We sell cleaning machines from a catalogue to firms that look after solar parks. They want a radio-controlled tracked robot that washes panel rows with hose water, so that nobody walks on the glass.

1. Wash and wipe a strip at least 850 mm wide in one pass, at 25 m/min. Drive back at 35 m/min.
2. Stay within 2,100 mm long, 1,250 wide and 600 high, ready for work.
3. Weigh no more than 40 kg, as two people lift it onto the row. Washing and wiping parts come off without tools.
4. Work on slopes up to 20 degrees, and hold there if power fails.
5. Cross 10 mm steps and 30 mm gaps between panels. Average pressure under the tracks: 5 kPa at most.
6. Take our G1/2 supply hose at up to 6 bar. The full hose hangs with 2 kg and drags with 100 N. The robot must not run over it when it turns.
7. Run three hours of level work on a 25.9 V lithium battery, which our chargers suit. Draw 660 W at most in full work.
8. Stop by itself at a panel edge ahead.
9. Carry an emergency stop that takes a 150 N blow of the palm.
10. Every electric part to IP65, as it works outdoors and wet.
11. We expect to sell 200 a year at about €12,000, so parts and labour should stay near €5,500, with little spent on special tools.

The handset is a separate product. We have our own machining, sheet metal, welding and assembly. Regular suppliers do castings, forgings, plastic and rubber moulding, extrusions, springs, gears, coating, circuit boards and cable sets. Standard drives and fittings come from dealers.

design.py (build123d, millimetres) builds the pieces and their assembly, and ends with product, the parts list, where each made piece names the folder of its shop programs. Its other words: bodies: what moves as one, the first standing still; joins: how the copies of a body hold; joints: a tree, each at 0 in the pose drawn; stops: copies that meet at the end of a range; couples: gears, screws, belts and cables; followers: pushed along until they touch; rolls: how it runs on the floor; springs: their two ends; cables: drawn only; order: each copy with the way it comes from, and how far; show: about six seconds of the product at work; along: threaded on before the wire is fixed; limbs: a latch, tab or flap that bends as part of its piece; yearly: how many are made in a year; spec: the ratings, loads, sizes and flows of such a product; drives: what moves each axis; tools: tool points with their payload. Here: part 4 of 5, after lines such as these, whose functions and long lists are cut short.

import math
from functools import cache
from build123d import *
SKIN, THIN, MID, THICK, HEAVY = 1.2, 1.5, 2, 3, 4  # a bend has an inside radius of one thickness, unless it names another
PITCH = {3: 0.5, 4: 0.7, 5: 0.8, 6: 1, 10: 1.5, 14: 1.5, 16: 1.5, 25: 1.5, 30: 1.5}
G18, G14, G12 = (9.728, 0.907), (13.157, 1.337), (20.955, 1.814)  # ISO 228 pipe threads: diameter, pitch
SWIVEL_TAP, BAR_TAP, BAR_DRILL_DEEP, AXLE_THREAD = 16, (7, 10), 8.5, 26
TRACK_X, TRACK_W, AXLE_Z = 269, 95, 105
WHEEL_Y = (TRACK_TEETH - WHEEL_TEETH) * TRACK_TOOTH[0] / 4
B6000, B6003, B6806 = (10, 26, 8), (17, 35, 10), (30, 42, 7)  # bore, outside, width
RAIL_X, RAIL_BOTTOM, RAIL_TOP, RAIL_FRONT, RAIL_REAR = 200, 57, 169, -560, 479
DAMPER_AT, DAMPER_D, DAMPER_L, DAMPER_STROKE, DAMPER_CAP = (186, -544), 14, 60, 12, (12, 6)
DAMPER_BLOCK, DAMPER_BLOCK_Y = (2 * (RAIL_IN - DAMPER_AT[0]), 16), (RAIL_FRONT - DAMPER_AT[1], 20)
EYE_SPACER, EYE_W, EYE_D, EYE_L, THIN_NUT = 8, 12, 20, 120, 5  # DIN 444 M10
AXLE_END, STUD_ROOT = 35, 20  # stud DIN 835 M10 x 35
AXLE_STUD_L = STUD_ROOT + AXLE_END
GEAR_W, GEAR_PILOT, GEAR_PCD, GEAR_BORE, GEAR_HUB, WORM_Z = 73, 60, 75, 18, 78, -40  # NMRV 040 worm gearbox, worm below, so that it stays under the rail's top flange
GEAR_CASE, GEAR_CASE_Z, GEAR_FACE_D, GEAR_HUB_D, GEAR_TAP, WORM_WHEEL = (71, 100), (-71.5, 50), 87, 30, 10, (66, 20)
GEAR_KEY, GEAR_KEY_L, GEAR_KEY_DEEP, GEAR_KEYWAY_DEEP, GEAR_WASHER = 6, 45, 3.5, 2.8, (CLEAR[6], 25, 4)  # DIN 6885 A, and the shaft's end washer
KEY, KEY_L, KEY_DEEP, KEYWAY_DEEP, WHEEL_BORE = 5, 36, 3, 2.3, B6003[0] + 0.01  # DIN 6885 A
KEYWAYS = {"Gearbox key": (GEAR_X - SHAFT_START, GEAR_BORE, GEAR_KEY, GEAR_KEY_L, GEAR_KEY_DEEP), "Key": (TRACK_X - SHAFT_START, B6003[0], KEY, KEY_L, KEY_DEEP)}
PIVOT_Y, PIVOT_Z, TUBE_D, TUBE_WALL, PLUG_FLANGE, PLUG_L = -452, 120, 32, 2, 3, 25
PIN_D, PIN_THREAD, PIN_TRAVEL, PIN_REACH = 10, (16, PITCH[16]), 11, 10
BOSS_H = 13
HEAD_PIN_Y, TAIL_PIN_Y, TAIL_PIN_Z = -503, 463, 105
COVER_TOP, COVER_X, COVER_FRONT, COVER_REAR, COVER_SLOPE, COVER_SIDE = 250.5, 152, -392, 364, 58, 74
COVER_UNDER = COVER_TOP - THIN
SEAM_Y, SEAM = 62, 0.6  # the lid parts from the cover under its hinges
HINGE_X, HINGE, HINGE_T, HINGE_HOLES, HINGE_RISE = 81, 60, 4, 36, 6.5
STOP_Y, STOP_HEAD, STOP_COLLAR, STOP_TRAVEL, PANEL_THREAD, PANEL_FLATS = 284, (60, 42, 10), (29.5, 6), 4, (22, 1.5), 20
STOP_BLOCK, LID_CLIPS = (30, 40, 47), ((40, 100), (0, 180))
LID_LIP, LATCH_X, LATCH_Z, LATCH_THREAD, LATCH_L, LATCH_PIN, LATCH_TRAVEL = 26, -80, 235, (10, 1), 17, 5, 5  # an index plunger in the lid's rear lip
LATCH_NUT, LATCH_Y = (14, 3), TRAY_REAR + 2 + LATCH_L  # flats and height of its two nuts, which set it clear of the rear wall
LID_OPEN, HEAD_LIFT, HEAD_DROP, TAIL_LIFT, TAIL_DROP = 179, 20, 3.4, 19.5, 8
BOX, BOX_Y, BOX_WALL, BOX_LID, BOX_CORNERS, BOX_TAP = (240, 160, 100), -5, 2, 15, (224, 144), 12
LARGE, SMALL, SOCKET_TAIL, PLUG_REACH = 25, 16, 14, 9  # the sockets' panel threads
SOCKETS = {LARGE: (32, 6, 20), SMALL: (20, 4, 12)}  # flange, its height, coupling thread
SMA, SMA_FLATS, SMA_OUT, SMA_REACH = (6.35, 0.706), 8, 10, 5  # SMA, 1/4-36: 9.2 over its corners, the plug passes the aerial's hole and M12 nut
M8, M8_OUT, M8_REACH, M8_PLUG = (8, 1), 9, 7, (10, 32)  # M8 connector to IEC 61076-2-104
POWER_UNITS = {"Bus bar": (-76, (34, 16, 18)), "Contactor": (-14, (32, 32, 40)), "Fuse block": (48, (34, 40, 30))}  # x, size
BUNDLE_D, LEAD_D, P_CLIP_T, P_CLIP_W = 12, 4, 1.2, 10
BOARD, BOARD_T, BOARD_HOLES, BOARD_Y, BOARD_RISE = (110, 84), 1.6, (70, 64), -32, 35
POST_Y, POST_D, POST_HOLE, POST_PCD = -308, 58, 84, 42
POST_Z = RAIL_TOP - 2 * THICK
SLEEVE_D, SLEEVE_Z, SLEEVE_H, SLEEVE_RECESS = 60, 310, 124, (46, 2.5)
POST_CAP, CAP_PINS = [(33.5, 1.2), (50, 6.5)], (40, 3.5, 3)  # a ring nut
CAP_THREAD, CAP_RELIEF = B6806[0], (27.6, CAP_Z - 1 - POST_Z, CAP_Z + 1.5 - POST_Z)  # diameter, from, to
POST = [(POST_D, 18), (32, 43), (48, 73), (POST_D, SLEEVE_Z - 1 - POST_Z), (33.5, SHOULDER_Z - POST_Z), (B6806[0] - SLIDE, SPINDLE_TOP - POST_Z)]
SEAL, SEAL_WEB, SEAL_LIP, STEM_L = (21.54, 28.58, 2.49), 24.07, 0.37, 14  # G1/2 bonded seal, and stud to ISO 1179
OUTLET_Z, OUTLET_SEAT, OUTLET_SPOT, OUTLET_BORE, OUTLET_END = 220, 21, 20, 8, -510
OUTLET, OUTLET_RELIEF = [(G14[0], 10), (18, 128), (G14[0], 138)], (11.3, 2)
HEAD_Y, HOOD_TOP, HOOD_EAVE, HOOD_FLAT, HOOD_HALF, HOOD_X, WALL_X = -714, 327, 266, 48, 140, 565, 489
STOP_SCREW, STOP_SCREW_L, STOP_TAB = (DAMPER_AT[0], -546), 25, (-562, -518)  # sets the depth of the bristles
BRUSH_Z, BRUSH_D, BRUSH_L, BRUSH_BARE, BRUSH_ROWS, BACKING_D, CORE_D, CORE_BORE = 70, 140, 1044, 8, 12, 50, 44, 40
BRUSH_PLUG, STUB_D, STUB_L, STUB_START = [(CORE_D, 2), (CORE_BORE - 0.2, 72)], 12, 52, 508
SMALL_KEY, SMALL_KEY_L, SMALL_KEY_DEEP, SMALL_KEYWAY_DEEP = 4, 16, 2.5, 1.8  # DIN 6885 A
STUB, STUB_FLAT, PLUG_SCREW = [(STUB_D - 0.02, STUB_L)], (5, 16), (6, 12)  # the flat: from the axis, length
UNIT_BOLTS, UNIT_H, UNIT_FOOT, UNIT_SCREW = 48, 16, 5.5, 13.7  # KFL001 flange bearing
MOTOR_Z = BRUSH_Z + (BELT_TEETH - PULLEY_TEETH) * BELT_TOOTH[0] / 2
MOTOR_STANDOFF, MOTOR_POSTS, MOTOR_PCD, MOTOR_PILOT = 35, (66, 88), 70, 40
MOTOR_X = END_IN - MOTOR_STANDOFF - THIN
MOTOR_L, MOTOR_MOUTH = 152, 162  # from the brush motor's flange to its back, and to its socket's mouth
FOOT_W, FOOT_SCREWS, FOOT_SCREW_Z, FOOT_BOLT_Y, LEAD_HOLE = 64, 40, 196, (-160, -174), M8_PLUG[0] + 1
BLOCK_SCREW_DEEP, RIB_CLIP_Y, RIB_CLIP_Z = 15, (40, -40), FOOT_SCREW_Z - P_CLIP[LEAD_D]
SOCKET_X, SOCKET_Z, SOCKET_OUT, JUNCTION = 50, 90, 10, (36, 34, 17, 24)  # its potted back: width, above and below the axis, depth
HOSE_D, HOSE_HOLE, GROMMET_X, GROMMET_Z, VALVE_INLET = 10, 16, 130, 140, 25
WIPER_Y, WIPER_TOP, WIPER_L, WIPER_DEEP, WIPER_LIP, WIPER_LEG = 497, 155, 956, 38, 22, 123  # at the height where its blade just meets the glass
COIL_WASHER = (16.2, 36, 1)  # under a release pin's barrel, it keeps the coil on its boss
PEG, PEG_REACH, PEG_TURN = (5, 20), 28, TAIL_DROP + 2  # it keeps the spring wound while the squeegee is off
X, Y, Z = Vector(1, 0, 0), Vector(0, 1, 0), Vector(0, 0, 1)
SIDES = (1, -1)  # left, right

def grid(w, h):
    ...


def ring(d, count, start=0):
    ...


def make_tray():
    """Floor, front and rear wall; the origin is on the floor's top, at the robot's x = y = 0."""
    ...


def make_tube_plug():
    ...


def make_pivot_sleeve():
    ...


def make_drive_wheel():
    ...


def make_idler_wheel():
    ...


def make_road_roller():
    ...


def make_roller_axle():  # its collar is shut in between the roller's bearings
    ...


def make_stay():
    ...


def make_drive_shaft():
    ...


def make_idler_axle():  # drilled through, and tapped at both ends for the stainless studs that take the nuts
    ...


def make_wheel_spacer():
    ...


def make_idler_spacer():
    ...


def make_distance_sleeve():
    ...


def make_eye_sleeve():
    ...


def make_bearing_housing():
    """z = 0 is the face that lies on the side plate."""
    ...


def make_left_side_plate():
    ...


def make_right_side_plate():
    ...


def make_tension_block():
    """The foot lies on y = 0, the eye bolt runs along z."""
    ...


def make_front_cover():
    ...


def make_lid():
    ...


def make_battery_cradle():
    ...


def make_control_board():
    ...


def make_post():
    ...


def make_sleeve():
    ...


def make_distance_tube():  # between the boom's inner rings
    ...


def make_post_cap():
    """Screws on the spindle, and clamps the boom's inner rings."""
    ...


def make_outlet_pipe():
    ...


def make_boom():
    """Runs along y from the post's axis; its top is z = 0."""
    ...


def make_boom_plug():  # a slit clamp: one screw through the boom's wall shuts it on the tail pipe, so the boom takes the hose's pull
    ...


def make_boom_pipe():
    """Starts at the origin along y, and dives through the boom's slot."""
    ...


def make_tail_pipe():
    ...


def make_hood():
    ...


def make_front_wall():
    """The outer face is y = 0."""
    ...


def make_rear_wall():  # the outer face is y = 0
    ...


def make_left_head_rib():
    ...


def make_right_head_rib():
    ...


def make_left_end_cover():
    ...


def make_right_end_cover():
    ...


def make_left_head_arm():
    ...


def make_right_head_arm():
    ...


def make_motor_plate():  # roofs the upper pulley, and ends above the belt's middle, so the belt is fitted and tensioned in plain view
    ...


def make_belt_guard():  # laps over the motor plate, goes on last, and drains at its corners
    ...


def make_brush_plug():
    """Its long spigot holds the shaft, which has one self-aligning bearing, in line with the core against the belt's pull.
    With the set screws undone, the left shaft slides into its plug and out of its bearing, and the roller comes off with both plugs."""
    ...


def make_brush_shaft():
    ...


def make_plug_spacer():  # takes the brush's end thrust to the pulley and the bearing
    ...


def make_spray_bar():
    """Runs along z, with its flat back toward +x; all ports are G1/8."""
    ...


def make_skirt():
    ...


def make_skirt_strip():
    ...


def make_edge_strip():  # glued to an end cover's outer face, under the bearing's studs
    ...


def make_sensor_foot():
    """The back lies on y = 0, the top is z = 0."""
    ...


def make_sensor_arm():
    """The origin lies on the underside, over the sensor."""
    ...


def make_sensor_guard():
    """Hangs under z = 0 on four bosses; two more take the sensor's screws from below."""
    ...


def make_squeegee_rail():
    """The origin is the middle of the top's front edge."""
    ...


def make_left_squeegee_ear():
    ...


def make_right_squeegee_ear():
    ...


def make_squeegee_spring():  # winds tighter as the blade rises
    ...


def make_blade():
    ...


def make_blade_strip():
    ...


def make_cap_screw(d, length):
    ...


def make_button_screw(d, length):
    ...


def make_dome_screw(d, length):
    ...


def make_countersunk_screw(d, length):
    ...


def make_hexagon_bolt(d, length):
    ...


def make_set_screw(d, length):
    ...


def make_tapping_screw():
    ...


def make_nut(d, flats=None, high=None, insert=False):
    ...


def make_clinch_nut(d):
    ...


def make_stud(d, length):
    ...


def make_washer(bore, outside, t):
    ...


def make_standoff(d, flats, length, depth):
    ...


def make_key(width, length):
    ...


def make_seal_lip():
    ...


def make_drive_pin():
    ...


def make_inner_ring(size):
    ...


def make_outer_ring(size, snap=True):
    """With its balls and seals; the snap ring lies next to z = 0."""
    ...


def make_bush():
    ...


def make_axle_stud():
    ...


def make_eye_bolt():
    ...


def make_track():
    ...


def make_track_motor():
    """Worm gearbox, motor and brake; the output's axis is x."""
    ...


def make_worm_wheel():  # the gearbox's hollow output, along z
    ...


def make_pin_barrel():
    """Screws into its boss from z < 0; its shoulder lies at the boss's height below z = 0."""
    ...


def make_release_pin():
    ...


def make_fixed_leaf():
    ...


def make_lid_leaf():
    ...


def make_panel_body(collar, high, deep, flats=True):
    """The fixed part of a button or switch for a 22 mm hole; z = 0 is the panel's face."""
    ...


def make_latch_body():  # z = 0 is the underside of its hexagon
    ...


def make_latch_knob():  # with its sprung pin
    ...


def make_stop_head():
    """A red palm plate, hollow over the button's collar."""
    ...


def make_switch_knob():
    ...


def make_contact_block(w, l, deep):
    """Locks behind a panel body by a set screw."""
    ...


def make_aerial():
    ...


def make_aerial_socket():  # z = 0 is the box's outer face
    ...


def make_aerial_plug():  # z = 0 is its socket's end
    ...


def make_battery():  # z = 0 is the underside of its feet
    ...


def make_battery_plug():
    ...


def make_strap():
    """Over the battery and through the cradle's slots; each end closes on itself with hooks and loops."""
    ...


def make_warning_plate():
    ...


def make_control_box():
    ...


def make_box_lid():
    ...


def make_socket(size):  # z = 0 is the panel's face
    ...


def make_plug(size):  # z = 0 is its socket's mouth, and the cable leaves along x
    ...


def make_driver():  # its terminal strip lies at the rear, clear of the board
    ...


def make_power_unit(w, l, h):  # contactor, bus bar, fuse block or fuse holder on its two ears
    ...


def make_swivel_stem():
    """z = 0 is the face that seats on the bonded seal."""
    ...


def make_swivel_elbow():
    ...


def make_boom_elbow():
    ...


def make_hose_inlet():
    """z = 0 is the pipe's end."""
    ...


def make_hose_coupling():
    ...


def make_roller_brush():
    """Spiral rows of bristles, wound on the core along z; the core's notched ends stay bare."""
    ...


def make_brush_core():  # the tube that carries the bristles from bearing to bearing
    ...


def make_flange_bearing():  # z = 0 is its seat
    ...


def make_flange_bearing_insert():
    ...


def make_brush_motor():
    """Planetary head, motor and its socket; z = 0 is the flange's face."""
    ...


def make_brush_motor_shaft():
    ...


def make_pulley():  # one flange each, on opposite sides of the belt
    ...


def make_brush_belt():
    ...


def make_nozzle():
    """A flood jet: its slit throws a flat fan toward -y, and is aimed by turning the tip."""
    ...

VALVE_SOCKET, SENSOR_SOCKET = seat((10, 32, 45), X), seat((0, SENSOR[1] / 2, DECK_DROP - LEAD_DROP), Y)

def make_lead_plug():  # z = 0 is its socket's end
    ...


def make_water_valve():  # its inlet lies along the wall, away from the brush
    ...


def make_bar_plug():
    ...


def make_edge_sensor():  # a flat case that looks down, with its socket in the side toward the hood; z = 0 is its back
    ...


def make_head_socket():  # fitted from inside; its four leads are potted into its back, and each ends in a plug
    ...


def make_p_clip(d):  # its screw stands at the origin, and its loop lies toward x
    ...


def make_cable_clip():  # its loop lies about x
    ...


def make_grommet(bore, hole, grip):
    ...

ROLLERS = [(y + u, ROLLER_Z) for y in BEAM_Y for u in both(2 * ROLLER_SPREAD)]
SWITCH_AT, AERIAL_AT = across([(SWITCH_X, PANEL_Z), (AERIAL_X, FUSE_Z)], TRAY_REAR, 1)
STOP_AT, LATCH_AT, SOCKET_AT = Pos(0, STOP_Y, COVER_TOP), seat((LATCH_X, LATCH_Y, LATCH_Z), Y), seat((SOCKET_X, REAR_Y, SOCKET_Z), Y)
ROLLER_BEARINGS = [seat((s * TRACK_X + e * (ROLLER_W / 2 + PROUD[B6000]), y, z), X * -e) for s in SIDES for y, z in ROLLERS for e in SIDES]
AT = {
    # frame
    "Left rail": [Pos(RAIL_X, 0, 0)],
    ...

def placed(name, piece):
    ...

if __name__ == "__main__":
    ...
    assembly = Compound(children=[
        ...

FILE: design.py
        *placed("Tube plug", make_tube_plug()),  # Tube plug
        *placed("Tray", make_tray()),  # Tray
        *placed("Tray nut", make_clinch_nut(5)),  # Tray nut
        *placed("Tray screw", make_button_screw(5, 8)),  # Tray screw
        *placed("Rear beam nut", make_clinch_nut(5)),  # Rear beam nut
        *placed("Rear beam screw", make_button_screw(5, 8)),  # Rear beam screw
        *placed("Pin barrel", make_pin_barrel()),  # Pin barrel
        *placed("Release pin", make_release_pin()),  # Release pin
        *placed("Track motor", make_track_motor()),  # Track motor
        *placed("Worm wheel", make_worm_wheel()),  # Worm wheel
        *placed("Track motor screw", make_button_screw(6, 12)),  # Track motor screw
        *placed("Drive shaft", make_drive_shaft()),  # Drive shaft
        *placed("Gearbox key", make_key(GEAR_KEY, GEAR_KEY_L)),  # Gearbox key
        *placed("Gearbox washer", make_washer(*GEAR_WASHER)),  # Gearbox washer
        *placed("Key", make_key(KEY, KEY_L)),  # Key
        *placed("Drive wheel", make_drive_wheel()),  # Drive wheel
        *placed("Wheel spacer", make_wheel_spacer()),  # Wheel spacer
        *placed("Shaft washer", make_washer(6.6, 22, 2)),  # Shaft washer
        *placed("Shaft screw", make_cap_screw(6, 12)),  # Shaft screw
        *placed("Bearing housing", make_bearing_housing()),  # Bearing housing
        *placed("Drive bearing outer", make_outer_ring(B6003, False)),  # Drive bearing outer
        *placed("Drive bearing inner", make_inner_ring(B6003)),  # Drive bearing inner
        *placed("Housing screw", make_cap_screw(5, 12)),  # Housing screw
        *placed("Idler wheel", make_idler_wheel()),  # Idler wheel
        *placed("Idler bearing outer", make_outer_ring(B6003)),  # Idler bearing outer
        *placed("Idler bearing inner", make_inner_ring(B6003)),  # Idler bearing inner
        *placed("Idler axle", make_idler_axle()),  # Idler axle
        *placed("Axle stud", make_axle_stud()),  # Axle stud
        *placed("Idler spacer", make_idler_spacer()),  # Idler spacer
        *placed("Distance sleeve", make_distance_sleeve()),  # Distance sleeve
        *placed("Eye sleeve", make_eye_sleeve()),  # Eye sleeve
        *placed("Eye bolt", make_eye_bolt()),  # Eye bolt
        *placed("Axle nut", make_nut(10, insert=True)),  # Axle nut
        *placed("Tension block", make_tension_block()),  # Tension block
        *placed("Block screw", make_cap_screw(5, 12)),  # Block screw
        *placed("Block nut", make_clinch_nut(5)),  # Block nut
        *placed("Tension nut", make_nut(10, high=THIN_NUT)),  # Tension nut
        *placed("Road roller", make_road_roller()),  # Road roller
        *placed("Roller bearing outer", make_outer_ring(B6000)),  # Roller bearing outer
        *placed("Roller bearing inner", make_inner_ring(B6000)),  # Roller bearing inner
        *placed("Roller axle", make_roller_axle()),  # Roller axle
        *placed("Roller screw", make_button_screw(6, 12)),  # Roller screw
        *placed("Track", make_track()),  # Track
        *placed("Stay", make_stay()),  # Stay
        *placed("Stay screw", make_cap_screw(5, 16)),  # Stay screw
        *placed("Left side plate", make_left_side_plate()),  # Left side plate
        *placed("Right side plate", make_right_side_plate()),  # Right side plate
        *placed("Side plate screw", make_cap_screw(5, 10)),  # Side plate screw
        *placed("Control box", make_control_box()),  # Control box
        *placed("Box screw", make_button_screw(5, 12)),  # Box screw
        *placed("Box lid", make_box_lid()),  # Box lid
        *placed("Box lid screw", make_cap_screw(4, 20)),  # Box lid screw
        *placed("Drive socket", make_socket(LARGE)),  # Drive socket
        *placed("Drive plug", make_plug(LARGE)),  # Drive plug
        *placed("Power socket", make_socket(LARGE)),  # Power socket
        *placed("Power plug", make_plug(LARGE)),  # Power plug
        *placed("Stop socket", make_socket(SMALL)),  # Stop socket
        *placed("Stop plug", make_plug(SMALL)),  # Stop plug
        *placed("Aerial socket", make_aerial_socket()),  # Aerial socket
        *placed("Aerial socket nut", make_nut(SMA[0], SMA_FLATS, 2)),  # Aerial socket nut
        *placed("Aerial plug", make_aerial_plug()),  # Aerial plug
        *placed("Socket nut", make_nut(LARGE, 30, 5)),  # Socket nut
        *placed("Small socket nut", make_nut(SMALL, 19, 3)),  # Small socket nut
        *placed("Motor driver", make_driver()),  # Motor driver
        *placed("Contactor", make_power_unit(*POWER_UNITS["Contactor"][1])),  # Contactor
        *placed("Fuse block", make_power_unit(*POWER_UNITS["Fuse block"][1])),  # Fuse block
        *placed("Bus bar", make_power_unit(*POWER_UNITS["Bus bar"][1])),  # Bus bar
        *placed("Unit screw", make_button_screw(3, 10)),  # Unit screw
        *placed("Unit nut", make_nut(3, insert=True)),  # Unit nut
        *placed("Board standoff", make_standoff(3, 5.5, BOARD_RISE, 10)),  # Board standoff
        *placed("Control board", make_control_board()),  # Control board
        *placed("Board screw", make_button_screw(3, 6)),  # Board screw
        *placed("Stop button body", make_panel_body(*STOP_COLLAR, 19, flats=False)),  # Stop button body
        *placed("Stop button head", make_stop_head()),  # Stop button head
        *placed("Stop button contacts", make_contact_block(*STOP_BLOCK)),  # Stop button contacts
        *placed("Main switch body", make_panel_body(44, 6, 19)),  # Main switch body
        *placed("Main switch knob", make_switch_knob()),  # Main switch knob
        *placed("Main switch contacts", make_contact_block(42, 42, 52)),  # Main switch contacts
        *placed("Contact block screw", make_set_screw(3, 3)),  # Contact block screw
        *placed("Panel nut", make_nut(PANEL_THREAD[0], 27, 5)),  # Panel nut
        *placed("Fuse holder", make_power_unit(34, 24, 26)),  # Fuse holder
        *placed("Fuse holder screw", make_button_screw(3, 10)),  # Fuse holder screw
        *placed("Fuse holder nut", make_nut(3, insert=True)),  # Fuse holder nut
        *placed("Aerial", make_aerial()),  # Aerial
        *placed("Aerial nut", make_nut(12, 17, 4)),  # Aerial nut
        *placed("Battery cradle", make_battery_cradle()),  # Battery cradle
        *placed("Cradle nut", make_clinch_nut(5)),  # Cradle nut
        *placed("Cradle screw", make_button_screw(5, 6)),  # Cradle screw
        *placed("Battery", make_battery()),  # Battery
        *placed("Battery plug", make_battery_plug()),  # Battery plug
        *placed("Battery strap", make_strap()),  # Battery strap
        *placed("Cable clip", make_cable_clip()),  # Cable clip
        *placed("Loom clip", make_p_clip(BUNDLE_D)),  # Loom clip
        *placed("Lead clip", make_p_clip(LEAD_D)),  # Lead clip
        *placed("Clip screw", make_button_screw(4, 14)),  # Clip screw
        *placed("Clip nut", make_nut(4, insert=True)),  # Clip nut
        *placed("Front cover", make_front_cover()),  # Front cover
        *placed("Lid", make_lid()),  # Lid
        *placed("Warning plate", make_warning_plate()),  # Warning plate
        *placed("Cover standoff", make_standoff(6, 10, COVER_UNDER - RAIL_TOP, 14)),  # Cover standoff
        *placed("Cover standoff screw", make_button_screw(6, 12)),  # Cover standoff screw
        *placed("Cover nut", make_clinch_nut(6)),  # Cover nut
        *placed("Cover screw", make_dome_screw(6, 10)),  # Cover screw
        *placed("Fixed leaf", make_fixed_leaf()),  # Fixed leaf
        *placed("Lid leaf", make_lid_leaf()),  # Lid leaf
        *placed("Hinge screw", make_countersunk_screw(5, 8)),  # Hinge screw
        *placed("Hinge nut", make_clinch_nut(5)),  # Hinge nut
        *placed("Latch body", make_latch_body()),  # Latch body
        *placed("Latch knob", make_latch_knob()),  # Latch knob
        *placed("Latch nut", make_nut(LATCH_THREAD[0], *LATCH_NUT)),  # Latch nut
        *placed("Post", make_post()),  # Post
        *placed("Post screw", make_cap_screw(6, 12)),  # Post screw
        *placed("Outlet pipe", make_outlet_pipe()),  # Outlet pipe
        *placed("Hose coupling", make_hose_coupling()),  # Hose coupling
        *placed("Sleeve", make_sleeve()),  # Sleeve
        *placed("Boom bearing outer", make_outer_ring(B6806)),  # Boom bearing outer
        *placed("Boom bearing inner", make_inner_ring(B6806)),  # Boom bearing inner
        *placed("Distance tube", make_distance_tube()),  # Distance tube
        *placed("Post seal", make_washer(SEAL_WEB, *SEAL[1:])),  # Post seal
        *placed("Post seal lip", make_seal_lip()),  # Post seal lip
        *placed("Post cap", make_post_cap()),  # Post cap
        *placed("Swivel stem", make_swivel_stem()),  # Swivel stem
        *placed("Swivel elbow", make_swivel_elbow()),  # Swivel elbow
        *placed("Boom", make_boom()),  # Boom
        *placed("Boom pipe", make_boom_pipe()),  # Boom pipe
        *placed("Boom elbow", make_boom_elbow()),  # Boom elbow
        *placed("Tail pipe", make_tail_pipe()),  # Tail pipe
        *placed("Hose inlet", make_hose_inlet()),  # Hose inlet
        *placed("Boom plug", make_boom_plug()),  # Boom plug
        *placed("Boom plug screw", make_button_screw(5, 40)),  # Boom plug screw
        *placed("Hood", make_hood()),  # Hood
        *placed("Front wall", make_front_wall()),  # Front wall
        *placed("Rear wall", make_rear_wall()),  # Rear wall
        *placed("Left head rib", make_left_head_rib()),  # Left head rib
        *placed("Right head rib", make_right_head_rib()),  # Right head rib
        *placed("Left end cover", make_left_end_cover()),  # Left end cover
        *placed("Right end cover", make_right_end_cover()),  # Right end cover
        *placed("Edge strip", make_edge_strip()),  # Edge strip
        *placed("Wall screw", make_button_screw(5, 8)),  # Wall screw
        *placed("Wall nut", make_clinch_nut(5)),  # Wall nut
        *placed("Foot screw", make_button_screw(5, 12)),  # Foot screw
        *placed("Hood screw", make_button_screw(5, 8)),  # Hood screw
        *placed("Hood nut", make_clinch_nut(5)),  # Hood nut
        *placed("Rib nut", make_clinch_nut(5)),  # Rib nut
        *placed("Left head arm", make_left_head_arm()),  # Left head arm
        *placed("Right head arm", make_right_head_arm()),  # Right head arm

        *placed("Arm screw", make_button_screw(6, 12)),  # Arm screw
        *placed("Arm nut", make_clinch_nut(6)),  # Arm nut
        *placed("Pivot bush", make_bush()),  # Pivot bush
        *placed("Pivot sleeve", make_pivot_sleeve()),  # Pivot sleeve
        *placed("Pivot screw", make_cap_screw(10, 35)),  # Pivot screw
        *placed("Depth screw", make_hexagon_bolt(6, STOP_SCREW_L)),  # Depth screw
        *placed("Depth nut", make_clinch_nut(6)),  # Depth nut
        *placed("Depth lock nut", make_nut(6)),  # Depth lock nut
        *placed("Roller brush", make_roller_brush()),  # Roller brush
        *placed("Brush core", make_brush_core()),  # Brush core
        *placed("Brush plug", make_brush_plug()),  # Brush plug
        *placed("Brush shaft", make_brush_shaft()),  # Brush shaft
        *placed("Drive pin", make_drive_pin()),  # Drive pin
        *placed("Plug screw", make_set_screw(*PLUG_SCREW)),  # Plug screw
        *placed("Plug spacer", make_plug_spacer()),  # Plug spacer
        *placed("Flange bearing", make_flange_bearing()),  # Flange bearing
        *placed("Flange bearing insert", make_flange_bearing_insert()),  # Flange bearing insert
        *placed("Insert screw", make_set_screw(3, 3)),  # Insert screw
        *placed("Bearing stud", make_stud(6, 15)),  # Bearing stud
        *placed("Bearing nut", make_nut(6, insert=True)),  # Bearing nut
        *placed("Brush motor", make_brush_motor()),  # Brush motor
        *placed("Brush motor shaft", make_brush_motor_shaft()),  # Brush motor shaft
        *placed("Motor plug", make_plug(LARGE)),  # Motor plug
        *placed("Motor plate", make_motor_plate()),  # Motor plate
        *placed("Belt guard", make_belt_guard()),  # Belt guard
        *placed("Belt guard nut", make_clinch_nut(4)),  # Belt guard nut
        *placed("Belt guard screw", make_button_screw(4, 8)),  # Belt guard screw
        *placed("Brush motor screw", make_button_screw(5, 10)),  # Brush motor screw
        *placed("Motor standoff", make_standoff(5, 8, MOTOR_STANDOFF, 12)),  # Motor standoff
        *placed("Motor standoff screw", make_button_screw(5, 10)),  # Motor standoff screw
        *placed("Pulley", make_pulley()),  # Pulley
        *placed("Pulley key", make_key(SMALL_KEY, SMALL_KEY_L)),  # Pulley key
        *placed("Pulley screw", make_set_screw(4, 8)),  # Pulley screw
        *placed("Brush belt", make_brush_belt()),  # Brush belt
        *placed("Spray bar", make_spray_bar()),  # Spray bar
        *placed("Bar plug", make_bar_plug()),  # Bar plug
        *placed("Nozzle", make_nozzle()),  # Nozzle
        *placed("Water valve", make_water_valve()),  # Water valve
        *placed("Hose grommet", make_grommet(HOSE_D + 2, HOSE_HOLE, THIN)),  # Hose grommet
        *placed("Head socket", make_head_socket()),  # Head socket
        *placed("Head socket nut", make_nut(LARGE, 30, 5)),  # Head socket nut
        *placed("Head plug", make_plug(LARGE)),  # Head plug
        *placed("Skirt", make_skirt()),  # Skirt
        *placed("Skirt strip", make_skirt_strip()),  # Skirt strip
        *placed("Skirt screw", make_button_screw(4, 8)),  # Skirt screw
        *placed("Skirt nut", make_clinch_nut(4)),  # Skirt nut
        *placed("Sensor foot", make_sensor_foot()),  # Sensor foot
        *placed("Lead grommet", make_grommet(LEAD_D + 0.5, LEAD_HOLE, HEAVY + 2 * SKIN)),  # Lead grommet
        *placed("Sensor arm", make_sensor_arm()),  # Sensor arm
        *placed("Sensor arm screw", make_button_screw(4, 10)),  # Sensor arm screw
        *placed("Sensor arm nut", make_clinch_nut(4)),  # Sensor arm nut
        *placed("Sensor guard", make_sensor_guard()),  # Sensor guard
        *placed("Guard screw", make_tapping_screw()),  # Guard screw
        *placed("Edge sensor", make_edge_sensor()),  # Edge sensor
        *placed("Sensor screw", make_tapping_screw()),  # Sensor screw
        *placed("Lead plug", make_lead_plug()),  # Lead plug
        *placed("Squeegee rail", make_squeegee_rail()),  # Squeegee rail
        *placed("Left squeegee ear", make_left_squeegee_ear()),  # Left squeegee ear
        *placed("Right squeegee ear", make_right_squeegee_ear()),  # Right squeegee ear
        *placed("Squeegee spring", make_squeegee_spring()),  # Squeegee spring
        *placed("Spring peg", make_stud(*PEG)),  # Spring peg
        *placed("Coil washer", make_washer(*COIL_WASHER)),  # Coil washer
        *placed("Blade", make_blade()),  # Blade
        *placed("Blade strip", make_blade_strip()),  # Blade strip
        *placed("Blade screw", make_button_screw(4, 10)),  # Blade screw
        *placed("Blade nut", make_clinch_nut(4)),  # Blade nut
    ])

# ---------------------------------------------------------------- product

YELLOW, GREY, DARK, BLACK, STEEL = "#e2cd10 paint", "#55555a paint", "#38383b paint", "#202022 plastic", "stainless steel"
ANODISED = "#303033 anodised"
SHEET, BAR, PROFILE, TURNING, INOX = "aluminium 5052-H32", "aluminium 6061-T6", "aluminium 6063-T6", "stainless steel 303", "stainless steel 304"
SPRING_STEEL = "stainless spring steel 301"
MADE = {
    (SHEET, YELLOW): ["Front cover", "Lid", "Hood"],
    (SHEET, GREY): ["Front wall", "Rear wall", "Left end cover", "Right end cover", "Skirt strip"],
    (SHEET, DARK): ["Left rail", "Right rail", "Rear beam", "Beam end", "Roller fork", "Tray", "Battery cradle", "Left side plate", "Right side plate", "Left head arm", "Right head arm", "Sensor foot", "Sensor arm",
                    "Motor plate", "Belt guard", "Squeegee rail", "Left squeegee ear", "Right squeegee ear", "Blade strip"],
    (SHEET, "aluminium"): ["Left head rib", "Right head rib"],
    (PROFILE, DARK): ["Cross beam", "Post bridge", "Cross tube", "Boom"],
    (PROFILE, "aluminium"): ["Distance tube"],
    (BAR, DARK): ["Pin boss", "Damper block", "Tube plug", "Sleeve"],
    (PROFILE, ANODISED): ["Drive wheel", "Idler wheel", "Road roller", "Spray bar"],
    (BAR, ANODISED): ["Roller axle", "Idler axle", "Stay", "Wheel spacer", "Idler spacer", "Distance sleeve", "Eye sleeve", "Bearing housing", "Tension block", "Post", "Post cap", "Outlet pipe", "Brush plug", "Plug spacer", "Boom plug"],
    (TURNING, STEEL): ["Drive shaft", "Brush shaft"],
    (TURNING, "blackened steel"): ["Pivot sleeve"],
    (INOX, DARK): ["Boom pipe", "Tail pipe"],
    (SPRING_STEEL, STEEL): ["Squeegee spring"],
    ("ASA", "#4c4c50 plastic"): ["Sensor guard"],
    ("rubber EPDM", "#4a4a4c rubber"): ["Skirt", "Blade", "Edge strip"],
    ("FR4", "green"): ["Control board"],
}
# Screws in metal take medium thread-locker unless they have a lock nut; pipe threads take sealant, but the swivel's has a bonded seal.
FASTENERS = {
    "CLINCH M4": ["Skirt nut", "Sensor arm nut", "Blade nut", "Belt guard nut"],
    "CLINCH M5": ["Tray nut", "Rear beam nut", "Block nut", "Cradle nut", "Hinge nut", "Wall nut", "Hood nut", "Rib nut"],
    "CLINCH M6": ["Cover nut", "Arm nut", "Depth nut"],
    "ISO7040 M10": ["Axle nut"],
    "ISO10511 M3": ["Fuse holder nut", "Unit nut"],
    "ISO10511 M4": ["Clip nut"],
    "ISO7040 M6": ["Bearing nut"],
    "ISO10642 M5x8": ["Hinge screw"],
    "ISO4017 M6x25": ["Depth screw"],
    "ISO4026 M3x3": ["Insert screw", "Contact block screw"],
    "ISO4026 M4x8": ["Pulley screw"],
    "ISO4026 M6x12": ["Plug screw"],
    "ISO4032 M6": ["Depth lock nut"],
    "ISO4035 M10": ["Tension nut"],
    "ISO4762 M10x35": ["Pivot screw"],
    "ISO4762 M4x20": ["Box lid screw"],
    "ISO4762 M5x10": ["Side plate screw"],
    "ISO4762 M5x12": ["Housing screw", "Block screw"],
    "ISO4762 M5x16": ["Stay screw"],
    "ISO4762 M6x12": ["Shaft screw", "Post screw"],
    "ISO7380 M3x10": ["Fuse holder screw"],
    "ISO7380 M3x6": ["Board screw"],
    "ISO7380 M4x10": ["Sensor arm screw", "Blade screw"],
    "ISO7380 M4x14": ["Clip screw"],
    "ISO7380 M4x8": ["Skirt screw", "Belt guard screw"],
    "ISO7380 M5x10": ["Motor standoff screw", "Brush motor screw"],
    "ISO7380 M5x12": ["Foot screw", "Box screw"],
    "ISO7380 M5x40": ["Boom plug screw"],
    "ISO7380 M5x6": ["Cradle screw"],
    "ISO7380 M5x8": ["Tray screw", "Rear beam screw", "Wall screw", "Hood screw"],
    "ISO7380 M6x12": ["Track motor screw", "Roller screw", "Cover standoff screw", "Arm screw"],
    "TAPPING 2.9x13": ["Guard screw", "Sensor screw"],
}


def thread(d, pitch, a, b, male=False):
    """Between two points, or two heights on z."""
    a, b = ([0, 0, p] if isinstance(p, (int, float)) else list(p) for p in (a, b))
    return {"male": male, "d": d, "pitch": pitch, "from": a, "to": b}


def unit(name, material, finish, grams=None, *threads, **more):
    return {"bought": name, "material": material, "finish": finish, **({"grams": grams} if grams else {}), **({"threads": list(threads)} if threads else {}), **more}


def bearing(where, name, grams):
    return {f"{where} bearing {part}": unit(f"stainless ball bearing {name}", "stainless steel 420", STEEL, round(grams * share)) for part, share in (("outer", 0.7), ("inner", 0.3))}


def coupling(size, z, male=False):
    return thread(SOCKETS[size][2], 1, z, z - PLUG_REACH, male)


def m8_thread(at):
    return thread(*M8, at.position, (at * Pos(0, 0, M8_OUT)).position, True)


def connector(name, size, poles, socket_grams, plug_grams):
    return {f"{name} socket": unit(f"keyed panel socket M{size} with gasket, {poles}, IP67", "PA6", BLACK, socket_grams, thread(size, PITCH[size], 0, -SOCKET_TAIL, True), coupling(size, SOCKETS[size][1])),
            f"{name} plug": unit(f"keyed angled plug, moulded on its cable, {poles}, IP67", "PA6", BLACK, plug_grams, coupling(size, 0, True))}


TRACK_MOTOR = "brushless worm gear motor 24 V 200 W, 50:1, 17 N m at 60 rpm, 68 rpm light, gearbox size 040, bore 18, with Hall sensors and spring brake, IP65"
BRUSH_MOTOR = "brushless planetary gear motor 24 V 180 W, 6:1, 500 rpm, 3 N m, with Hall sensors and keyed socket, IP65"
PULL_PIN, BUTT_HINGE, LATCH = "spring-loaded release pin 10 mm, M16 x 1.5", "zinc butt hinge 60 x 60, black", "stainless index plunger M10x1, pin 5, travel 5, no rest position"
DAMPER = "stainless hydraulic shock absorber M14 x 1.5, stroke 12, 15 J a stroke, 30 to 120 kg, self-compensating, with side-load bearing, steel cap and fixed stop"
STOP, SWITCH = "emergency stop button 22 mm, palm head 60 x 42, latching, pull release, 2 NC, IP65", "rotary battery switch 32 V 50 A, IP65"
SWIVEL, FLANGE_UNIT = "sealed swivel elbow G1/2 for 18 mm pipe, 16 bar", "self-aligning flange bearing KFL001, sealed, 12 mm"
BONDED_SEAL, HYBRID = "bonded seal G 1/2, 21.54 x 28.58 x 2.49, stainless with EPDM lip", "3 poles 25 A and 11 poles 3 A"
ROLLER_BRUSH = "roller brush 140 x 1044, nylon strip wound in spiral rows on an aluminium tube 44 x 2 with four drive notches in each end"
BOUGHT = {
    **bearing("Drive", "6003-2RS C3", 39), **bearing("Idler", "6003-2RS NR C3", 40), **bearing("Roller", "6000-2RS NR C3", 19), **bearing("Boom", "6806-2RS NR C3", 24),
    "Track": unit("toothed track belt HTD 14M, 1806 x 95, with guide rib and ribbed sponge tread", "rubber", "#353537 rubber", 2100),
    "Track motor": unit(TRACK_MOTOR, "aluminium A380", DARK, 2590, *[thread(6, 1, (s * GEAR_W / 2, u, v), (s * (GEAR_W / 2 - GEAR_TAP), u, v)) for s in SIDES for u, v in ring(GEAR_PCD, 4, 45)]),
    "Worm wheel": unit(TRACK_MOTOR, "steel C45", "steel", 610),
    "Bearing stud": {"bought": "STUD M6x15", "material": INOX, "finish": GREY},  # pressed in before the cover is coated
    "Gearbox key": unit("parallel key DIN 6885 A 6x6x45", INOX, STEEL),
    "Gearbox washer": unit("thick flat washer 6.6 x 25 x 4", INOX, "blackened steel"),
    "Key": unit("parallel key DIN 6885 A 5x5x36", INOX, STEEL),
    "Pulley key": unit("parallel key DIN 6885 A 4x4x16", INOX, STEEL),
    "Post seal": unit(BONDED_SEAL, INOX, STEEL),
    "Post seal lip": unit(BONDED_SEAL, "rubber EPDM", "black rubber"),
    "Spring peg": {"bought": "STUD M5x20", "material": INOX, "finish": STEEL},
    "Shaft washer": unit("large washer ISO 7094 M6", INOX, "blackened steel"),
    "Coil washer": unit("thin flat washer 16 x 36 x 1", INOX, "blackened steel"),
    "Axle stud": unit("stud DIN 835 M10x35, A2-70, set with high-strength thread-locker", INOX, "blackened steel", 28,
                      thread(10, PITCH[10], 0, STUD_ROOT, True), thread(10, PITCH[10], AXLE_STUD_L - AXLE_THREAD, AXLE_STUD_L, True)),
    "Eye bolt": unit("eye bolt DIN 444 LB M10x120, with long thread", INOX, "blackened steel", None, thread(10, 1.5, (20, 0, 0), (EYE_L, 0, 0), True)),
    "Pin barrel": unit(PULL_PIN, BAR, ANODISED, 32, thread(*PIN_THREAD, -BOSS_H, THICK, True)),
    "Release pin": unit(PULL_PIN, TURNING, "blackened steel", 60),
    "Pivot bush": unit("flanged plain bush 16 x 18 x 5, plastic", "PA6", BLACK),
    "Cover screw": unit("dome head socket screw M6x10 with collar", INOX, "blackened steel", None, thread(6, 1, 0, -10, True)),
    "Cover standoff": unit("hexagon standoff M6x80, aluminium", BAR, "aluminium", None, thread(6, 1, 0, 14), thread(6, 1, 80, 66)),
    "Motor standoff": unit("hexagon standoff M5x35", TURNING, STEEL, None, thread(5, 0.8, 0, 12), thread(5, 0.8, MOTOR_STANDOFF, MOTOR_STANDOFF - 12)),
    "Board standoff": unit("hexagon standoff M3x35", "brass C360", "nickel", None, thread(3, 0.5, 0, 10), thread(3, 0.5, BOARD_RISE, BOARD_RISE - 10)),
    "Unit screw": unit("sealing screw M3x10, button head with a captive O-ring", INOX, STEEL, None, thread(3, 0.5, 0, -10, True)),
    "Fixed leaf": unit(BUTT_HINGE, "zinc", "#202022 paint"),
    "Lid leaf": unit(BUTT_HINGE, "zinc", "#202022 paint"),
    "Latch body": unit(LATCH, TURNING, STEEL, 10, thread(*LATCH_THREAD, 0, -LATCH_L, True)),
    "Latch knob": unit(LATCH, TURNING, BLACK, 10),
    "Latch nut": unit("thin panel nut M10 x 1, hexagon 14, 3 thick", INOX, "blackened steel", None, thread(*LATCH_THREAD, 0, LATCH_NUT[1])),
    "Head damper": unit(DAMPER, TURNING, "blackened steel", 48, thread(DAMPER_D, PITCH[DAMPER_D], 0, -DAMPER_L, True)),
    "Damper plunger": unit(DAMPER, "stainless steel 420", STEEL, 10),
    "Damper nut": unit("thin lock nut M14 x 1.5", INOX, "blackened steel", None, thread(DAMPER_D, PITCH[DAMPER_D], 0, THIN_NUT)),
    "Panel nut": unit("panel nut M22 x 1.5", "PA6", BLACK, None, thread(*PANEL_THREAD, 0, 5)),
    "Stop button body": unit(STOP, "PA6", "yellow plastic", 14, thread(*PANEL_THREAD, -THIN, -10, True)),
    "Stop button head": unit(STOP, "PA6", "red plastic", 14),
    "Stop button contacts": unit("sealed contact block with potted lead, 2 NC, 24 V 6 A, IP67", "PA6", "grey plastic", 28, thread(3, 0.5, (11, 0, -BLOCK_SCREW_DEEP), (15, 0, -BLOCK_SCREW_DEEP))),
    "Main switch body": unit(SWITCH, "PA6", BLACK, 20, thread(*PANEL_THREAD, 0, -10, True)),
    "Main switch knob": unit(SWITCH, "PA6", "red plastic", 15),
    "Main switch contacts": unit("sealed switch chamber with potted leads, 2 poles, 32 V 50 A, IP67", "PA6", "grey plastic", 80, thread(3, 0.5, (11, 0, -BLOCK_SCREW_DEEP), (21, 0, -BLOCK_SCREW_DEEP))),
    "Aerial": unit("puck aerial 868 MHz with coaxial lead and SMA plug, IP67", "ASA", BLACK, 35, thread(12, 1, 0, -12, True)),
    "Aerial nut": unit("panel nut M12 x 1", INOX, STEEL, None, thread(12, 1, 0, 4)),
    "Warning plate": unit("self-adhesive aluminium warning plate 120 x 60 x 0.5, printed: nobody may stand below the row", SHEET, "#e87d1e paint"),
    "Battery": unit("lithium battery pack 25.9 V 25 Ah, 40 A, 60 A peak, with protection board and thermistor, IP65", "ABS", "#1c2a4a plastic", 3600),
    "Battery plug": unit("keyed battery plug with seal and potted leads, 60 V 45 A, IP67", "PA6", "yellow plastic", 15),
    "Battery strap": unit("hook-and-loop strap 25 mm", "webbing", "black fabric", 20, flexible=True),
    "Control box": unit("die-cast enclosure 240 x 160 x 100, IP66, base, drilled", "aluminium A380", GREY, None,
                        *[thread(d, PITCH[d], (u, v, a), (u, v, b)) for d, a, b in ((4, BOX[2] - BOX_LID, BOX[2] - BOX_LID - BOX_TAP), (5, 0, BOX_TAP)) for u, v in grid(*BOX_CORNERS)]),
    "Box lid": unit("lid with gasket for die-cast enclosure 240 x 160, IP66", "aluminium A380", GREY),
    **connector("Drive", LARGE, HYBRID, 22, 32), **connector("Power", LARGE, "2 poles 50 A", 24, 34), **connector("Stop", SMALL, "4 poles 4 A", 10, 14),
    "Aerial socket": unit("SMA bulkhead socket with O-ring and pigtail, 50 ohm, IP67", "brass C360", "nickel", 6, thread(*SMA, 0, -SOCKET_TAIL, True), thread(*SMA, SMA_OUT, SMA_OUT - SMA_REACH, True)),
    "Aerial socket nut": unit("SMA panel nut 1/4-36", "brass C360", "nickel", None, thread(*SMA, 0, 2)),
    "Aerial plug": unit("straight SMA plug with gasket, crimped on its lead, 50 ohm, IP67", "brass C360", "nickel", 4, thread(*SMA, 0, -SMA_REACH)),
    "Socket nut": unit("lock nut M25 x 1.5, nylon", "PA6", BLACK, None, thread(LARGE, PITCH[LARGE], 0, 5)),
    "Small socket nut": unit("lock nut M16 x 1.5, nylon", "PA6", BLACK, None, thread(SMALL, PITCH[SMALL], 0, 3)),
    "Motor driver": unit("brushless motor driver 18 to 36 V, 10 A, 20 A peak, Hall input, supply current output, 5 V enable input that shuts its bridge off when low", PROFILE, ANODISED, 150),
    "Contactor": unit("vehicle power relay 24 V coil for 18 to 32 V, 70 A", "PBT-GF30", BLACK, 45),
    "Fuse block": unit("block for five mini blade fuses 32 V: three of 15 A and one of 3 A on one stud, and one of 3 A by itself", "PBT-GF30", BLACK, 45),
    "Bus bar": unit("bus bar 100 A with five screws, on an insulating base", "PBT-GF30", BLACK, 25),
    "Fuse holder": unit("sealed fuse holder with slow fuse 32 V 40 A, IP67", "PBT-GF30", "orange plastic", 30),
    "Swivel stem": unit(SWIVEL, INOX, "blackened steel", 120, thread(*G12, -SEAL[2], -STEM_L, True)),
    "Swivel elbow": unit(SWIVEL, INOX, "blackened steel", 130),
    "Boom elbow": unit("push-fit elbow for 18 mm pipe, with grab rings and O-rings", "PPSU", BLACK),
    "Hose inlet": unit("press-fit adapter 18 mm to G1/2 female", INOX, "blackened steel", None, thread(*G12, 12, 1)),
    "Hose coupling": unit("push-in coupling G1/4 for 10 mm hose", BAR, ANODISED, None, thread(*G14, 0, 11)),
    "Roller brush": unit(ROLLER_BRUSH, "PA6", "#1f4fa0 plastic", 1030),
    "Brush core": unit(ROLLER_BRUSH, PROFILE, "aluminium"),
    "Drive pin": unit("spring pin ISO 8752 6x12", SPRING_STEEL, STEEL),
    "Flange bearing": unit(FLANGE_UNIT, "zinc", "zinc", 55),
    "Flange bearing insert": unit(FLANGE_UNIT, "stainless steel 420", STEEL, 20, thread(3, 0.5, (STUB_D / 2, 0, UNIT_SCREW), (9, 0, UNIT_SCREW))),
    "Brush motor": unit(BRUSH_MOTOR, "aluminium A380", DARK, 1400, coupling(LARGE, PLUG_REACH - MOTOR_MOUTH), *[thread(5, 0.8, (u, v, 0), (u, v, -10)) for u, v in ring(MOTOR_PCD, 4, 45)]),
    "Brush motor shaft": unit(BRUSH_MOTOR, "steel C45", "steel", 110),
    "Motor plug": unit("keyed angled plug, moulded on its cable, 3 poles 25 A and 5 poles 3 A, IP67", "PA6", BLACK, 32, coupling(LARGE, 0, True)),
    "Pulley": unit("timing pulley HTD 5M, 24 teeth, 15 mm belt, bore 12 with keyway, one flange", BAR, "aluminium", None, thread(4, 0.7, (STUB_D / 2 + SMALL_KEYWAY_DEEP, 0, 0), (16, 0, 0))),
    "Brush belt": unit("timing belt round-tooth 5 mm, 15 wide, endless, 450 long, 90 teeth", "rubber", "black rubber", 23, flexible=True),
    "Nozzle": unit("flood fan nozzle G1/8 with turnable tip, 1 l/min at 3 bar", "acetal (POM)", "blue plastic", None, thread(*G18, 0, -7, True)),
    "Water valve": unit("solenoid valve 2/2 for water, normally closed, G1/8, 4 mm seat, turnable coil 24 V 6 W with M8 socket, IP65", "PA6-GF30", BLACK, 110, thread(*G18, 0, -7, True), m8_thread(VALVE_SOCKET)),
    "Bar plug": unit("taper screw plug R1/8", INOX, "blackened steel", None, thread(*G18, 0, -8, True)),
    "Hose grommet": unit("hose grommet, 12 bore, for a 16 hole in 1.5 mm sheet", "rubber EPDM", "black rubber"),
    "Lead grommet": unit("slit grommet for leads with plugs, 4.5 bore, for an 11 hole in 6.4 mm", "rubber EPDM", "black rubber"),
    "Cable clip": unit("cable clip for bundles to 14 mm, with a base for bonding", "PA6", BLACK),
    "Loom clip": unit("nylon loop clamp for a 12 mm bundle, one M4 screw", "PA6", BLACK),
    "Lead clip": unit("nylon loop clamp for a 4 mm lead, one M4 screw", "PA6", BLACK),
    "Head socket": unit(f"keyed panel socket M25 with potted junction and four leads with plugs, {HYBRID}, IP67 on both sides", "PA6", BLACK, 55, thread(LARGE, PITCH[LARGE], 0, SOCKET_OUT, True), coupling(LARGE, SOCKET_OUT)),
    "Head socket nut": unit("lock nut M25 x 1.5, nylon", "PA6", BLACK, None, thread(LARGE, PITCH[LARGE], 0, 5)),
    "Head plug": unit(f"keyed angled plug, moulded on its cable, {HYBRID}, IP67", "PA6", BLACK, 32, coupling(LARGE, 0, True)),
    "Edge sensor": unit("flat ultrasonic sensor with M8 socket in its side, 30 to 400 mm, 24 V, NPN, IP67", "PBT-GF30", BLACK, 25, m8_thread(SENSOR_SOCKET)),
    "Lead plug": unit("keyed straight plug M8, moulded on its lead, 3 poles 3 A, IP67", "PA6", BLACK, 6, thread(*M8, 0, -M8_REACH)),
}
PORTS = {
    "Post": {"threads": [thread(*G14, (0, -OUTLET_SEAT, OUTLET_Z - POST_Z), (0, -10, OUTLET_Z - POST_Z)), thread(CAP_THREAD, PITCH[CAP_THREAD], CAP_RELIEF[2], POST[-1][1], True)]},
    "Post cap": {"threads": [thread(CAP_THREAD, PITCH[CAP_THREAD], 0, POST_CAP[-1][1])]},
    "Damper block": {"threads": [thread(DAMPER_D, PITCH[DAMPER_D], 0, -DAMPER_BLOCK[1])]},
    "Outlet pipe": {"threads": [thread(*G14, 0, OUTLET[0][1] - OUTLET_RELIEF[1], True), thread(*G14, OUTLET[1][1] + OUTLET_RELIEF[1], OUTLET[2][1], True)]},
}


def every(*names):
    return [f"{name}-{k + 1}" for name in names for k in range(len(AT[name]))]


def share(k, of, *names):
    """Of each piece's copies, the k-th of so many equal shares."""
    return [c for name in names for copies in [every(name)] for c in copies[k * len(copies) // of:(k + 1) * len(copies) // of]]


def joined(name, hosts, how):
    """Each copy with its host; the hosts take equal shares."""
    return [[c, host, how] for k, host in enumerate(hosts) for c in share(k, len(hosts), name)]


def put(copies, way=None, travel=30, **more):
    copies = every(copies) if isinstance(copies, str) and copies in AT else [copies] if isinstance(copies, str) else copies
    return {"put": copies, **({"from": list(way), "travel": travel} if way else {}), **more}


def along(copies, *moves):
    return put(copies, path=[list(m) for m in moves])


def group(name, *steps):
    return {"group": name, "steps": list(steps)}


def hinge(name, at, axis=X, on="frame", **more):
    return {"name": name, "type": "hinge", "on": on, "moves": name, "at": list(at), "axis": list(axis), **more}


def slide(name, at, axis, travel, on="frame"):
    return {"name": name, "type": "slide", "on": on, "moves": name, "at": list(at), "axis": list(axis), "range": [0, travel]}


HANDS = list(enumerate(zip(("left", "right"), SIDES)))
RAILS, ENDS, ARMS, RIBS, EARS = (every(f"Left {n}", f"Right {n}") for n in ("rail", "end cover", "head arm", "head rib", "squeegee ear"))
ROLLER_NAMES = [f"roller {k + 1}" for k in range(len(AT["Road roller"]))]
PIN_NAMES = [f"{hand} {end} pin" for hand in ("left", "right") for end in ("head", "squeegee")]
DEPTH_NAMES, DAMPER_NAMES = ([f"{hand} {name}" for hand in ("left", "right")] for name in ("depth screw", "damper"))
CLIPS, LOOM_CLIPS, LEAD_CLIPS, CLIP_SCREWS, CLIP_NUTS = map(every, ("Cable clip", "Loom clip", "Lead clip", "Clip screw", "Clip nut"))
SKIRT_FOLD, BLADE_FOLD, BLADE_ROOT = 32, 45, WIPER_TOP - WIPER_LEG
DEPTH_TURN = 5.8 * 360  # lets the head right down, with the bristles 15 deep

BODIES = {
    "frame": RAILS,
    **{f"{hand} drive": share(k, 2, "Worm wheel", "Drive shaft", "Gearbox key", "Gearbox washer", "Key", "Drive wheel", "Wheel spacer", "Drive bearing inner", "Shaft washer") + every("Shaft screw")[k::2]
       for k, (hand, s) in HANDS},
    **{f"{hand} idler": share(k, 2, "Idler wheel", "Idler bearing outer") for k, (hand, s) in HANDS},
    **{name: share(k, len(ROLLER_NAMES), "Road roller", "Roller bearing outer") for k, name in enumerate(ROLLER_NAMES)},
    **{name: [copy] for name, copy in zip(PIN_NAMES + DAMPER_NAMES, every("Release pin", "Damper plunger"))},
    "head": ENDS + ARMS + RIBS + LOOM_CLIPS[1:] + LEAD_CLIPS + CLIP_SCREWS[1:] + CLIP_NUTS[1:] + every(
        "Hood", "Front wall", "Rear wall", "Wall screw", "Wall nut", "Foot screw", "Hood screw", "Hood nut", "Rib nut", "Arm screw", "Arm nut", "Depth nut",
        "Flange bearing", "Bearing stud", "Bearing nut", "Brush motor", "Motor plate", "Brush motor screw", "Motor standoff", "Motor standoff screw", "Brush belt",
        "Motor plug", "Belt guard", "Belt guard nut", "Belt guard screw",
        "Spray bar", "Bar plug", "Nozzle", "Water valve", "Hose grommet", "Head socket", "Head socket nut", "Head plug", "Skirt", "Skirt strip", "Skirt screw", "Skirt nut", "Edge strip",
        "Sensor foot", "Lead grommet", "Sensor arm", "Sensor arm screw", "Sensor arm nut", "Sensor guard", "Guard screw", "Edge sensor", "Sensor screw", "Lead plug"),
    **{name: share(k, 2, "Depth screw", "Depth lock nut") for k, name in enumerate(DEPTH_NAMES)},  # the lock nut is run down again after setting
    "brush motor": ["Brush motor shaft-1", "Pulley-1", "Pulley key-1", "Pulley screw-1"],
    "brush": every("Roller brush", "Brush core", "Brush plug", "Brush shaft", "Drive pin", "Plug screw", "Plug spacer", "Flange bearing insert", "Insert screw") + ["Pulley-2", "Pulley key-2", "Pulley screw-2"],
    "boom": every("Sleeve", "Boom bearing outer", "Swivel elbow", "Boom", "Boom pipe", "Boom elbow", "Tail pipe", "Hose inlet", "Boom plug", "Boom plug screw"),
    "squeegee": EARS + every("Squeegee rail", "Blade", "Blade strip", "Blade screw", "Blade nut"),
    "lid": every("Lid", "Warning plate", "Lid leaf", "Latch body", "Latch nut", "Stop button body", "Stop button contacts") + share(1, 2, "Hinge screw", "Hinge nut") + share(0, 2, "Panel nut", "Contact block screw") + CLIPS[3:],
    "latch": every("Latch knob"),
    "stop button": every("Stop button head"),
    "main switch": every("Main switch knob"),
}

JOINTS = [
    *[hinge(f"{hand} {name}", (s * TRACK_X, y, AXLE_Z)) for k, (hand, s) in HANDS for name, y in (("drive", WHEEL_Y), ("idler", -WHEEL_Y))],
    *[hinge(name, at.position) for name, at in zip(ROLLER_NAMES, AT["Road roller"])],
    hinge("head", (0, PIVOT_Y, PIVOT_Z), -X, range=[-HEAD_DROP, HEAD_LIFT], after={**dict.fromkeys(DEPTH_NAMES, DEPTH_TURN), "skirt": SKIRT_FOLD}, holds_by="load"),
    *[hinge(name, at.position, Z, on="head", type="screw", pitch=PITCH[6], range=[0, DEPTH_TURN], holds_by=[every("Depth lock nut")[k], ARMS[k]])
      for k, (name, at) in enumerate(zip(DEPTH_NAMES, AT["Depth screw"]))],
    hinge("brush motor", (-MOTOR_X, HEAD_Y, MOTOR_Z), on="head"),
    hinge("brush", (0, HEAD_Y, BRUSH_Z), on="head"),
    hinge("boom", (0, POST_Y, SLEEVE_Z + SLEEVE_H / 2), Z),
    # its springs press the blade on the glass, which bends it; over a gap the rails' toes catch it
    hinge("squeegee", (0, TAIL_PIN_Y, TAIL_PIN_Z), range=[-TAIL_DROP, TAIL_LIFT], after={"blade": BLADE_FOLD}, holds_by="load"),
    # the open lid lies on the front cover
    hinge("lid", (0, SEAM_Y, COVER_TOP + HINGE_RISE), range=[0, LID_OPEN], after={"boom": 90, "latch": LATCH_TRAVEL}, holds_by="hand"),
    slide("latch", LATCH_AT.position, Y, LATCH_TRAVEL, "lid"),
    hinge("main switch", SWITCH_AT.position, Y, range=[0, 90], holds_by=["Main switch body-1", "Main switch knob-1"]),
    slide("stop button", STOP_AT.position, -Z, STOP_TRAVEL, "lid"),
    *[slide(name, at.position, Z, DAMPER_STROKE) for name, at in zip(DAMPER_NAMES, AT["Damper plunger"])],
    *[slide(name, at.position, -at.z_axis.direction, PIN_TRAVEL) for name, at in zip(PIN_NAMES, AT["Release pin"])],
]

JOINS = [
    # TIG welds
    *[[rail, other, "weld"] for rail in RAILS for other in every("Cross beam", "Post bridge", "Rear beam")],
    *joined("Pin boss", RAILS, "weld"), *joined("Damper block", RAILS, "weld"), *joined("Beam end", every("Cross beam") * 2, "weld"),
    *joined("Roller fork", every("Cross beam") * 2, "weld"), *joined("Tube plug", ["Cross tube-1"], "weld"), ["Boom-1", "Sleeve-1", "weld"], *[[ear, "Squeegee rail-1", "weld"] for ear in EARS],
    # self-clinching nuts and studs
    *joined("Tray nut", RAILS, "press"), *joined("Cradle nut", ["Tray-1"], "press"), *joined("Cover nut", ["Tray-1"], "press"), *joined("Hinge nut", ["Front cover-1", "Lid-1"], "press"),
    *joined("Wall nut", ENDS * 2, "press"), *joined("Bearing stud", ENDS, "press"), *joined("Hood nut", ["Hood-1"], "press"), *joined("Arm nut", RIBS, "press"), *joined("Depth nut", ARMS, "press"),
    *joined("Skirt nut", ["Front wall-1"], "press"), *joined("Sensor arm nut", every("Sensor foot"), "press"), *joined("Blade nut", ["Squeegee rail-1"], "press"),
    *joined("Rib nut", RIBS, "press"), *joined("Rear beam nut", ["Tray-1"], "press"), *joined("Spring peg", RAILS, "press"), *joined("Belt guard nut", ["Motor plate-1"], "press"),
    *joined("Block nut", ["Left side plate-1", RAILS[0], "Right side plate-1", RAILS[1]], "press"),
    # bearings and pins
    *joined("Idler bearing outer", every("Idler wheel"), "press"), *joined("Roller bearing outer", every("Road roller"), "press"), *joined("Drive bearing outer", every("Bearing housing"), "press"),
    *joined("Boom bearing outer", ["Sleeve-1"], "press"),
    *joined("Drive pin", every("Brush plug"), "press"),
    # water and electrics
    ["Boom pipe-1", "Swivel elbow-1", "crimp"], ["Tail pipe-1", "Hose inlet-1", "crimp"], ["Boom plug-1", "Tail pipe-1", "clamp"],
    ["Boom pipe-1", "Boom elbow-1", "press"], ["Tail pipe-1", "Boom elbow-1", "press"],  # pushed in by hand, and gripped by the teeth of the elbow's grab rings
    ["Battery plug-1", "Battery-1", "press"],  # pushed in by hand, and held by its spring contacts
    ["Battery strap-1", "Battery cradle-1", "tie"],  # closed by its hooks and loops
    ["Hose grommet-1", "Rear wall-1", "snap"], *joined("Lead grommet", ["Hood-1"], "snap"),
    *joined("Cable clip", [RAILS[0], *["Cross beam-2"] * 2, *["Lid-1"] * 2], "glue"),
    *joined("Edge strip", ENDS, "glue"), ["Warning plate-1", "Lid-1", "glue"],
]

def drive_steps(k, hand, s):
    out, mine = X * s, lambda *names: share(k, 2, *names)
    return [
        along(mine("Track motor", "Worm wheel"), out * -10, Z * -140), put(mine("Track motor screw"), out),
        group(f"{hand} shaft", put(mine("Drive shaft")), put(mine(*KEYWAYS), AT["Drive shaft"][k].x_axis.direction, 20)), put(f"@{hand} shaft", out, 120),
        put(mine("Gearbox washer"), -out, 20), put(every("Shaft screw")[k], -out, 20),
    ]


def track_steps(k, hand, s):
    out, mine = X * s, lambda *names: share(k, 2, *names)
    outer, inner = (lambda *names, e=e: share(2 * k + e, 4, *names) for e in (0, 1))
    nuts, below = every("Tension nut"), Z * -140
    steps = []
    for n in range(k * len(ROLLERS), (k + 1) * len(ROLLERS)):
        left, right = (lambda *names, e=e: share(2 * n + e, len(ROLLER_BEARINGS), *names) for e in (0, 1))
        steps += [group(ROLLER_NAMES[n], put(every("Road roller")[n]), put(left("Roller bearing outer", "Roller bearing inner"), X), put(every("Roller axle")[n], -X, 70),
                        put(right("Roller bearing outer", "Roller bearing inner"), -X), put(left("Roller screw"), X), put(right("Roller screw"), -X)),
                  put("@" + ROLLER_NAMES[n], -Z, 60)]

    def tensioner(face, way, n):
        name, block = f"tensioner {n + 1}", face("Tension block")
        threaded = [put(copy, -Y, 70) for copy in (block, nuts[n], nuts[n + 4])] if face is inner else [put(copy, Y, 70) for copy in (nuts[n], block, nuts[n + 4])]
        return [along(face("Eye sleeve"), way * 40, below), group(name, put(face("Eye bolt")), *threaded), along("@" + name, way * 40, below), along(face("Block screw"), way * 40, below)]

    return steps + [
        put(mine("Stay"), out), along(inner("Stay screw"), out * -50, below),
        group(f"{hand} axle", put(mine("Idler axle")), put(outer("Axle stud"), out), put(inner("Axle stud"), -out)),
        put(f"@{hand} axle", out, 50), put(inner("Block nut"), out), *tensioner(inner, -out, 2 * k + 1), along(inner("Axle nut"), out * -30, below), put(inner("Idler spacer"), out, 180),
        group(f"{hand} idler", put(mine("Idler wheel")), put(outer("Idler bearing outer", "Idler bearing inner"), out, 40), put(mine("Distance sleeve"), -out, 70),
              put(inner("Idler bearing outer", "Idler bearing inner"), -out, 40)),
        put(f"@{hand} idler", out, 160), put(outer("Idler spacer"), out, 90), put(mine("Drive wheel"), out, 130), put(mine("Wheel spacer"), out, 60),
        put(mine("Track"), out, 160),  # the idler stands back in its slot for this, and is tensioned last
        group(f"{hand} housing", put(mine("Bearing housing")), put(mine("Drive bearing outer", "Drive bearing inner"), out)), put(f"@{hand} housing", out),
        group(f"{hand} plate", put(f"{hand.title()} side plate"), put(outer("Block nut"), -out, 10)), put(f"@{hand} plate", out, 60), put(mine("Side plate screw") + outer("Stay screw"), out),
        put(mine("Housing screw"), out), put(mine("Shaft washer"), out), put(every("Shaft screw")[k + 2], out), *tensioner(outer, out, 2 * k), put(outer("Axle nut"), out),
    ]
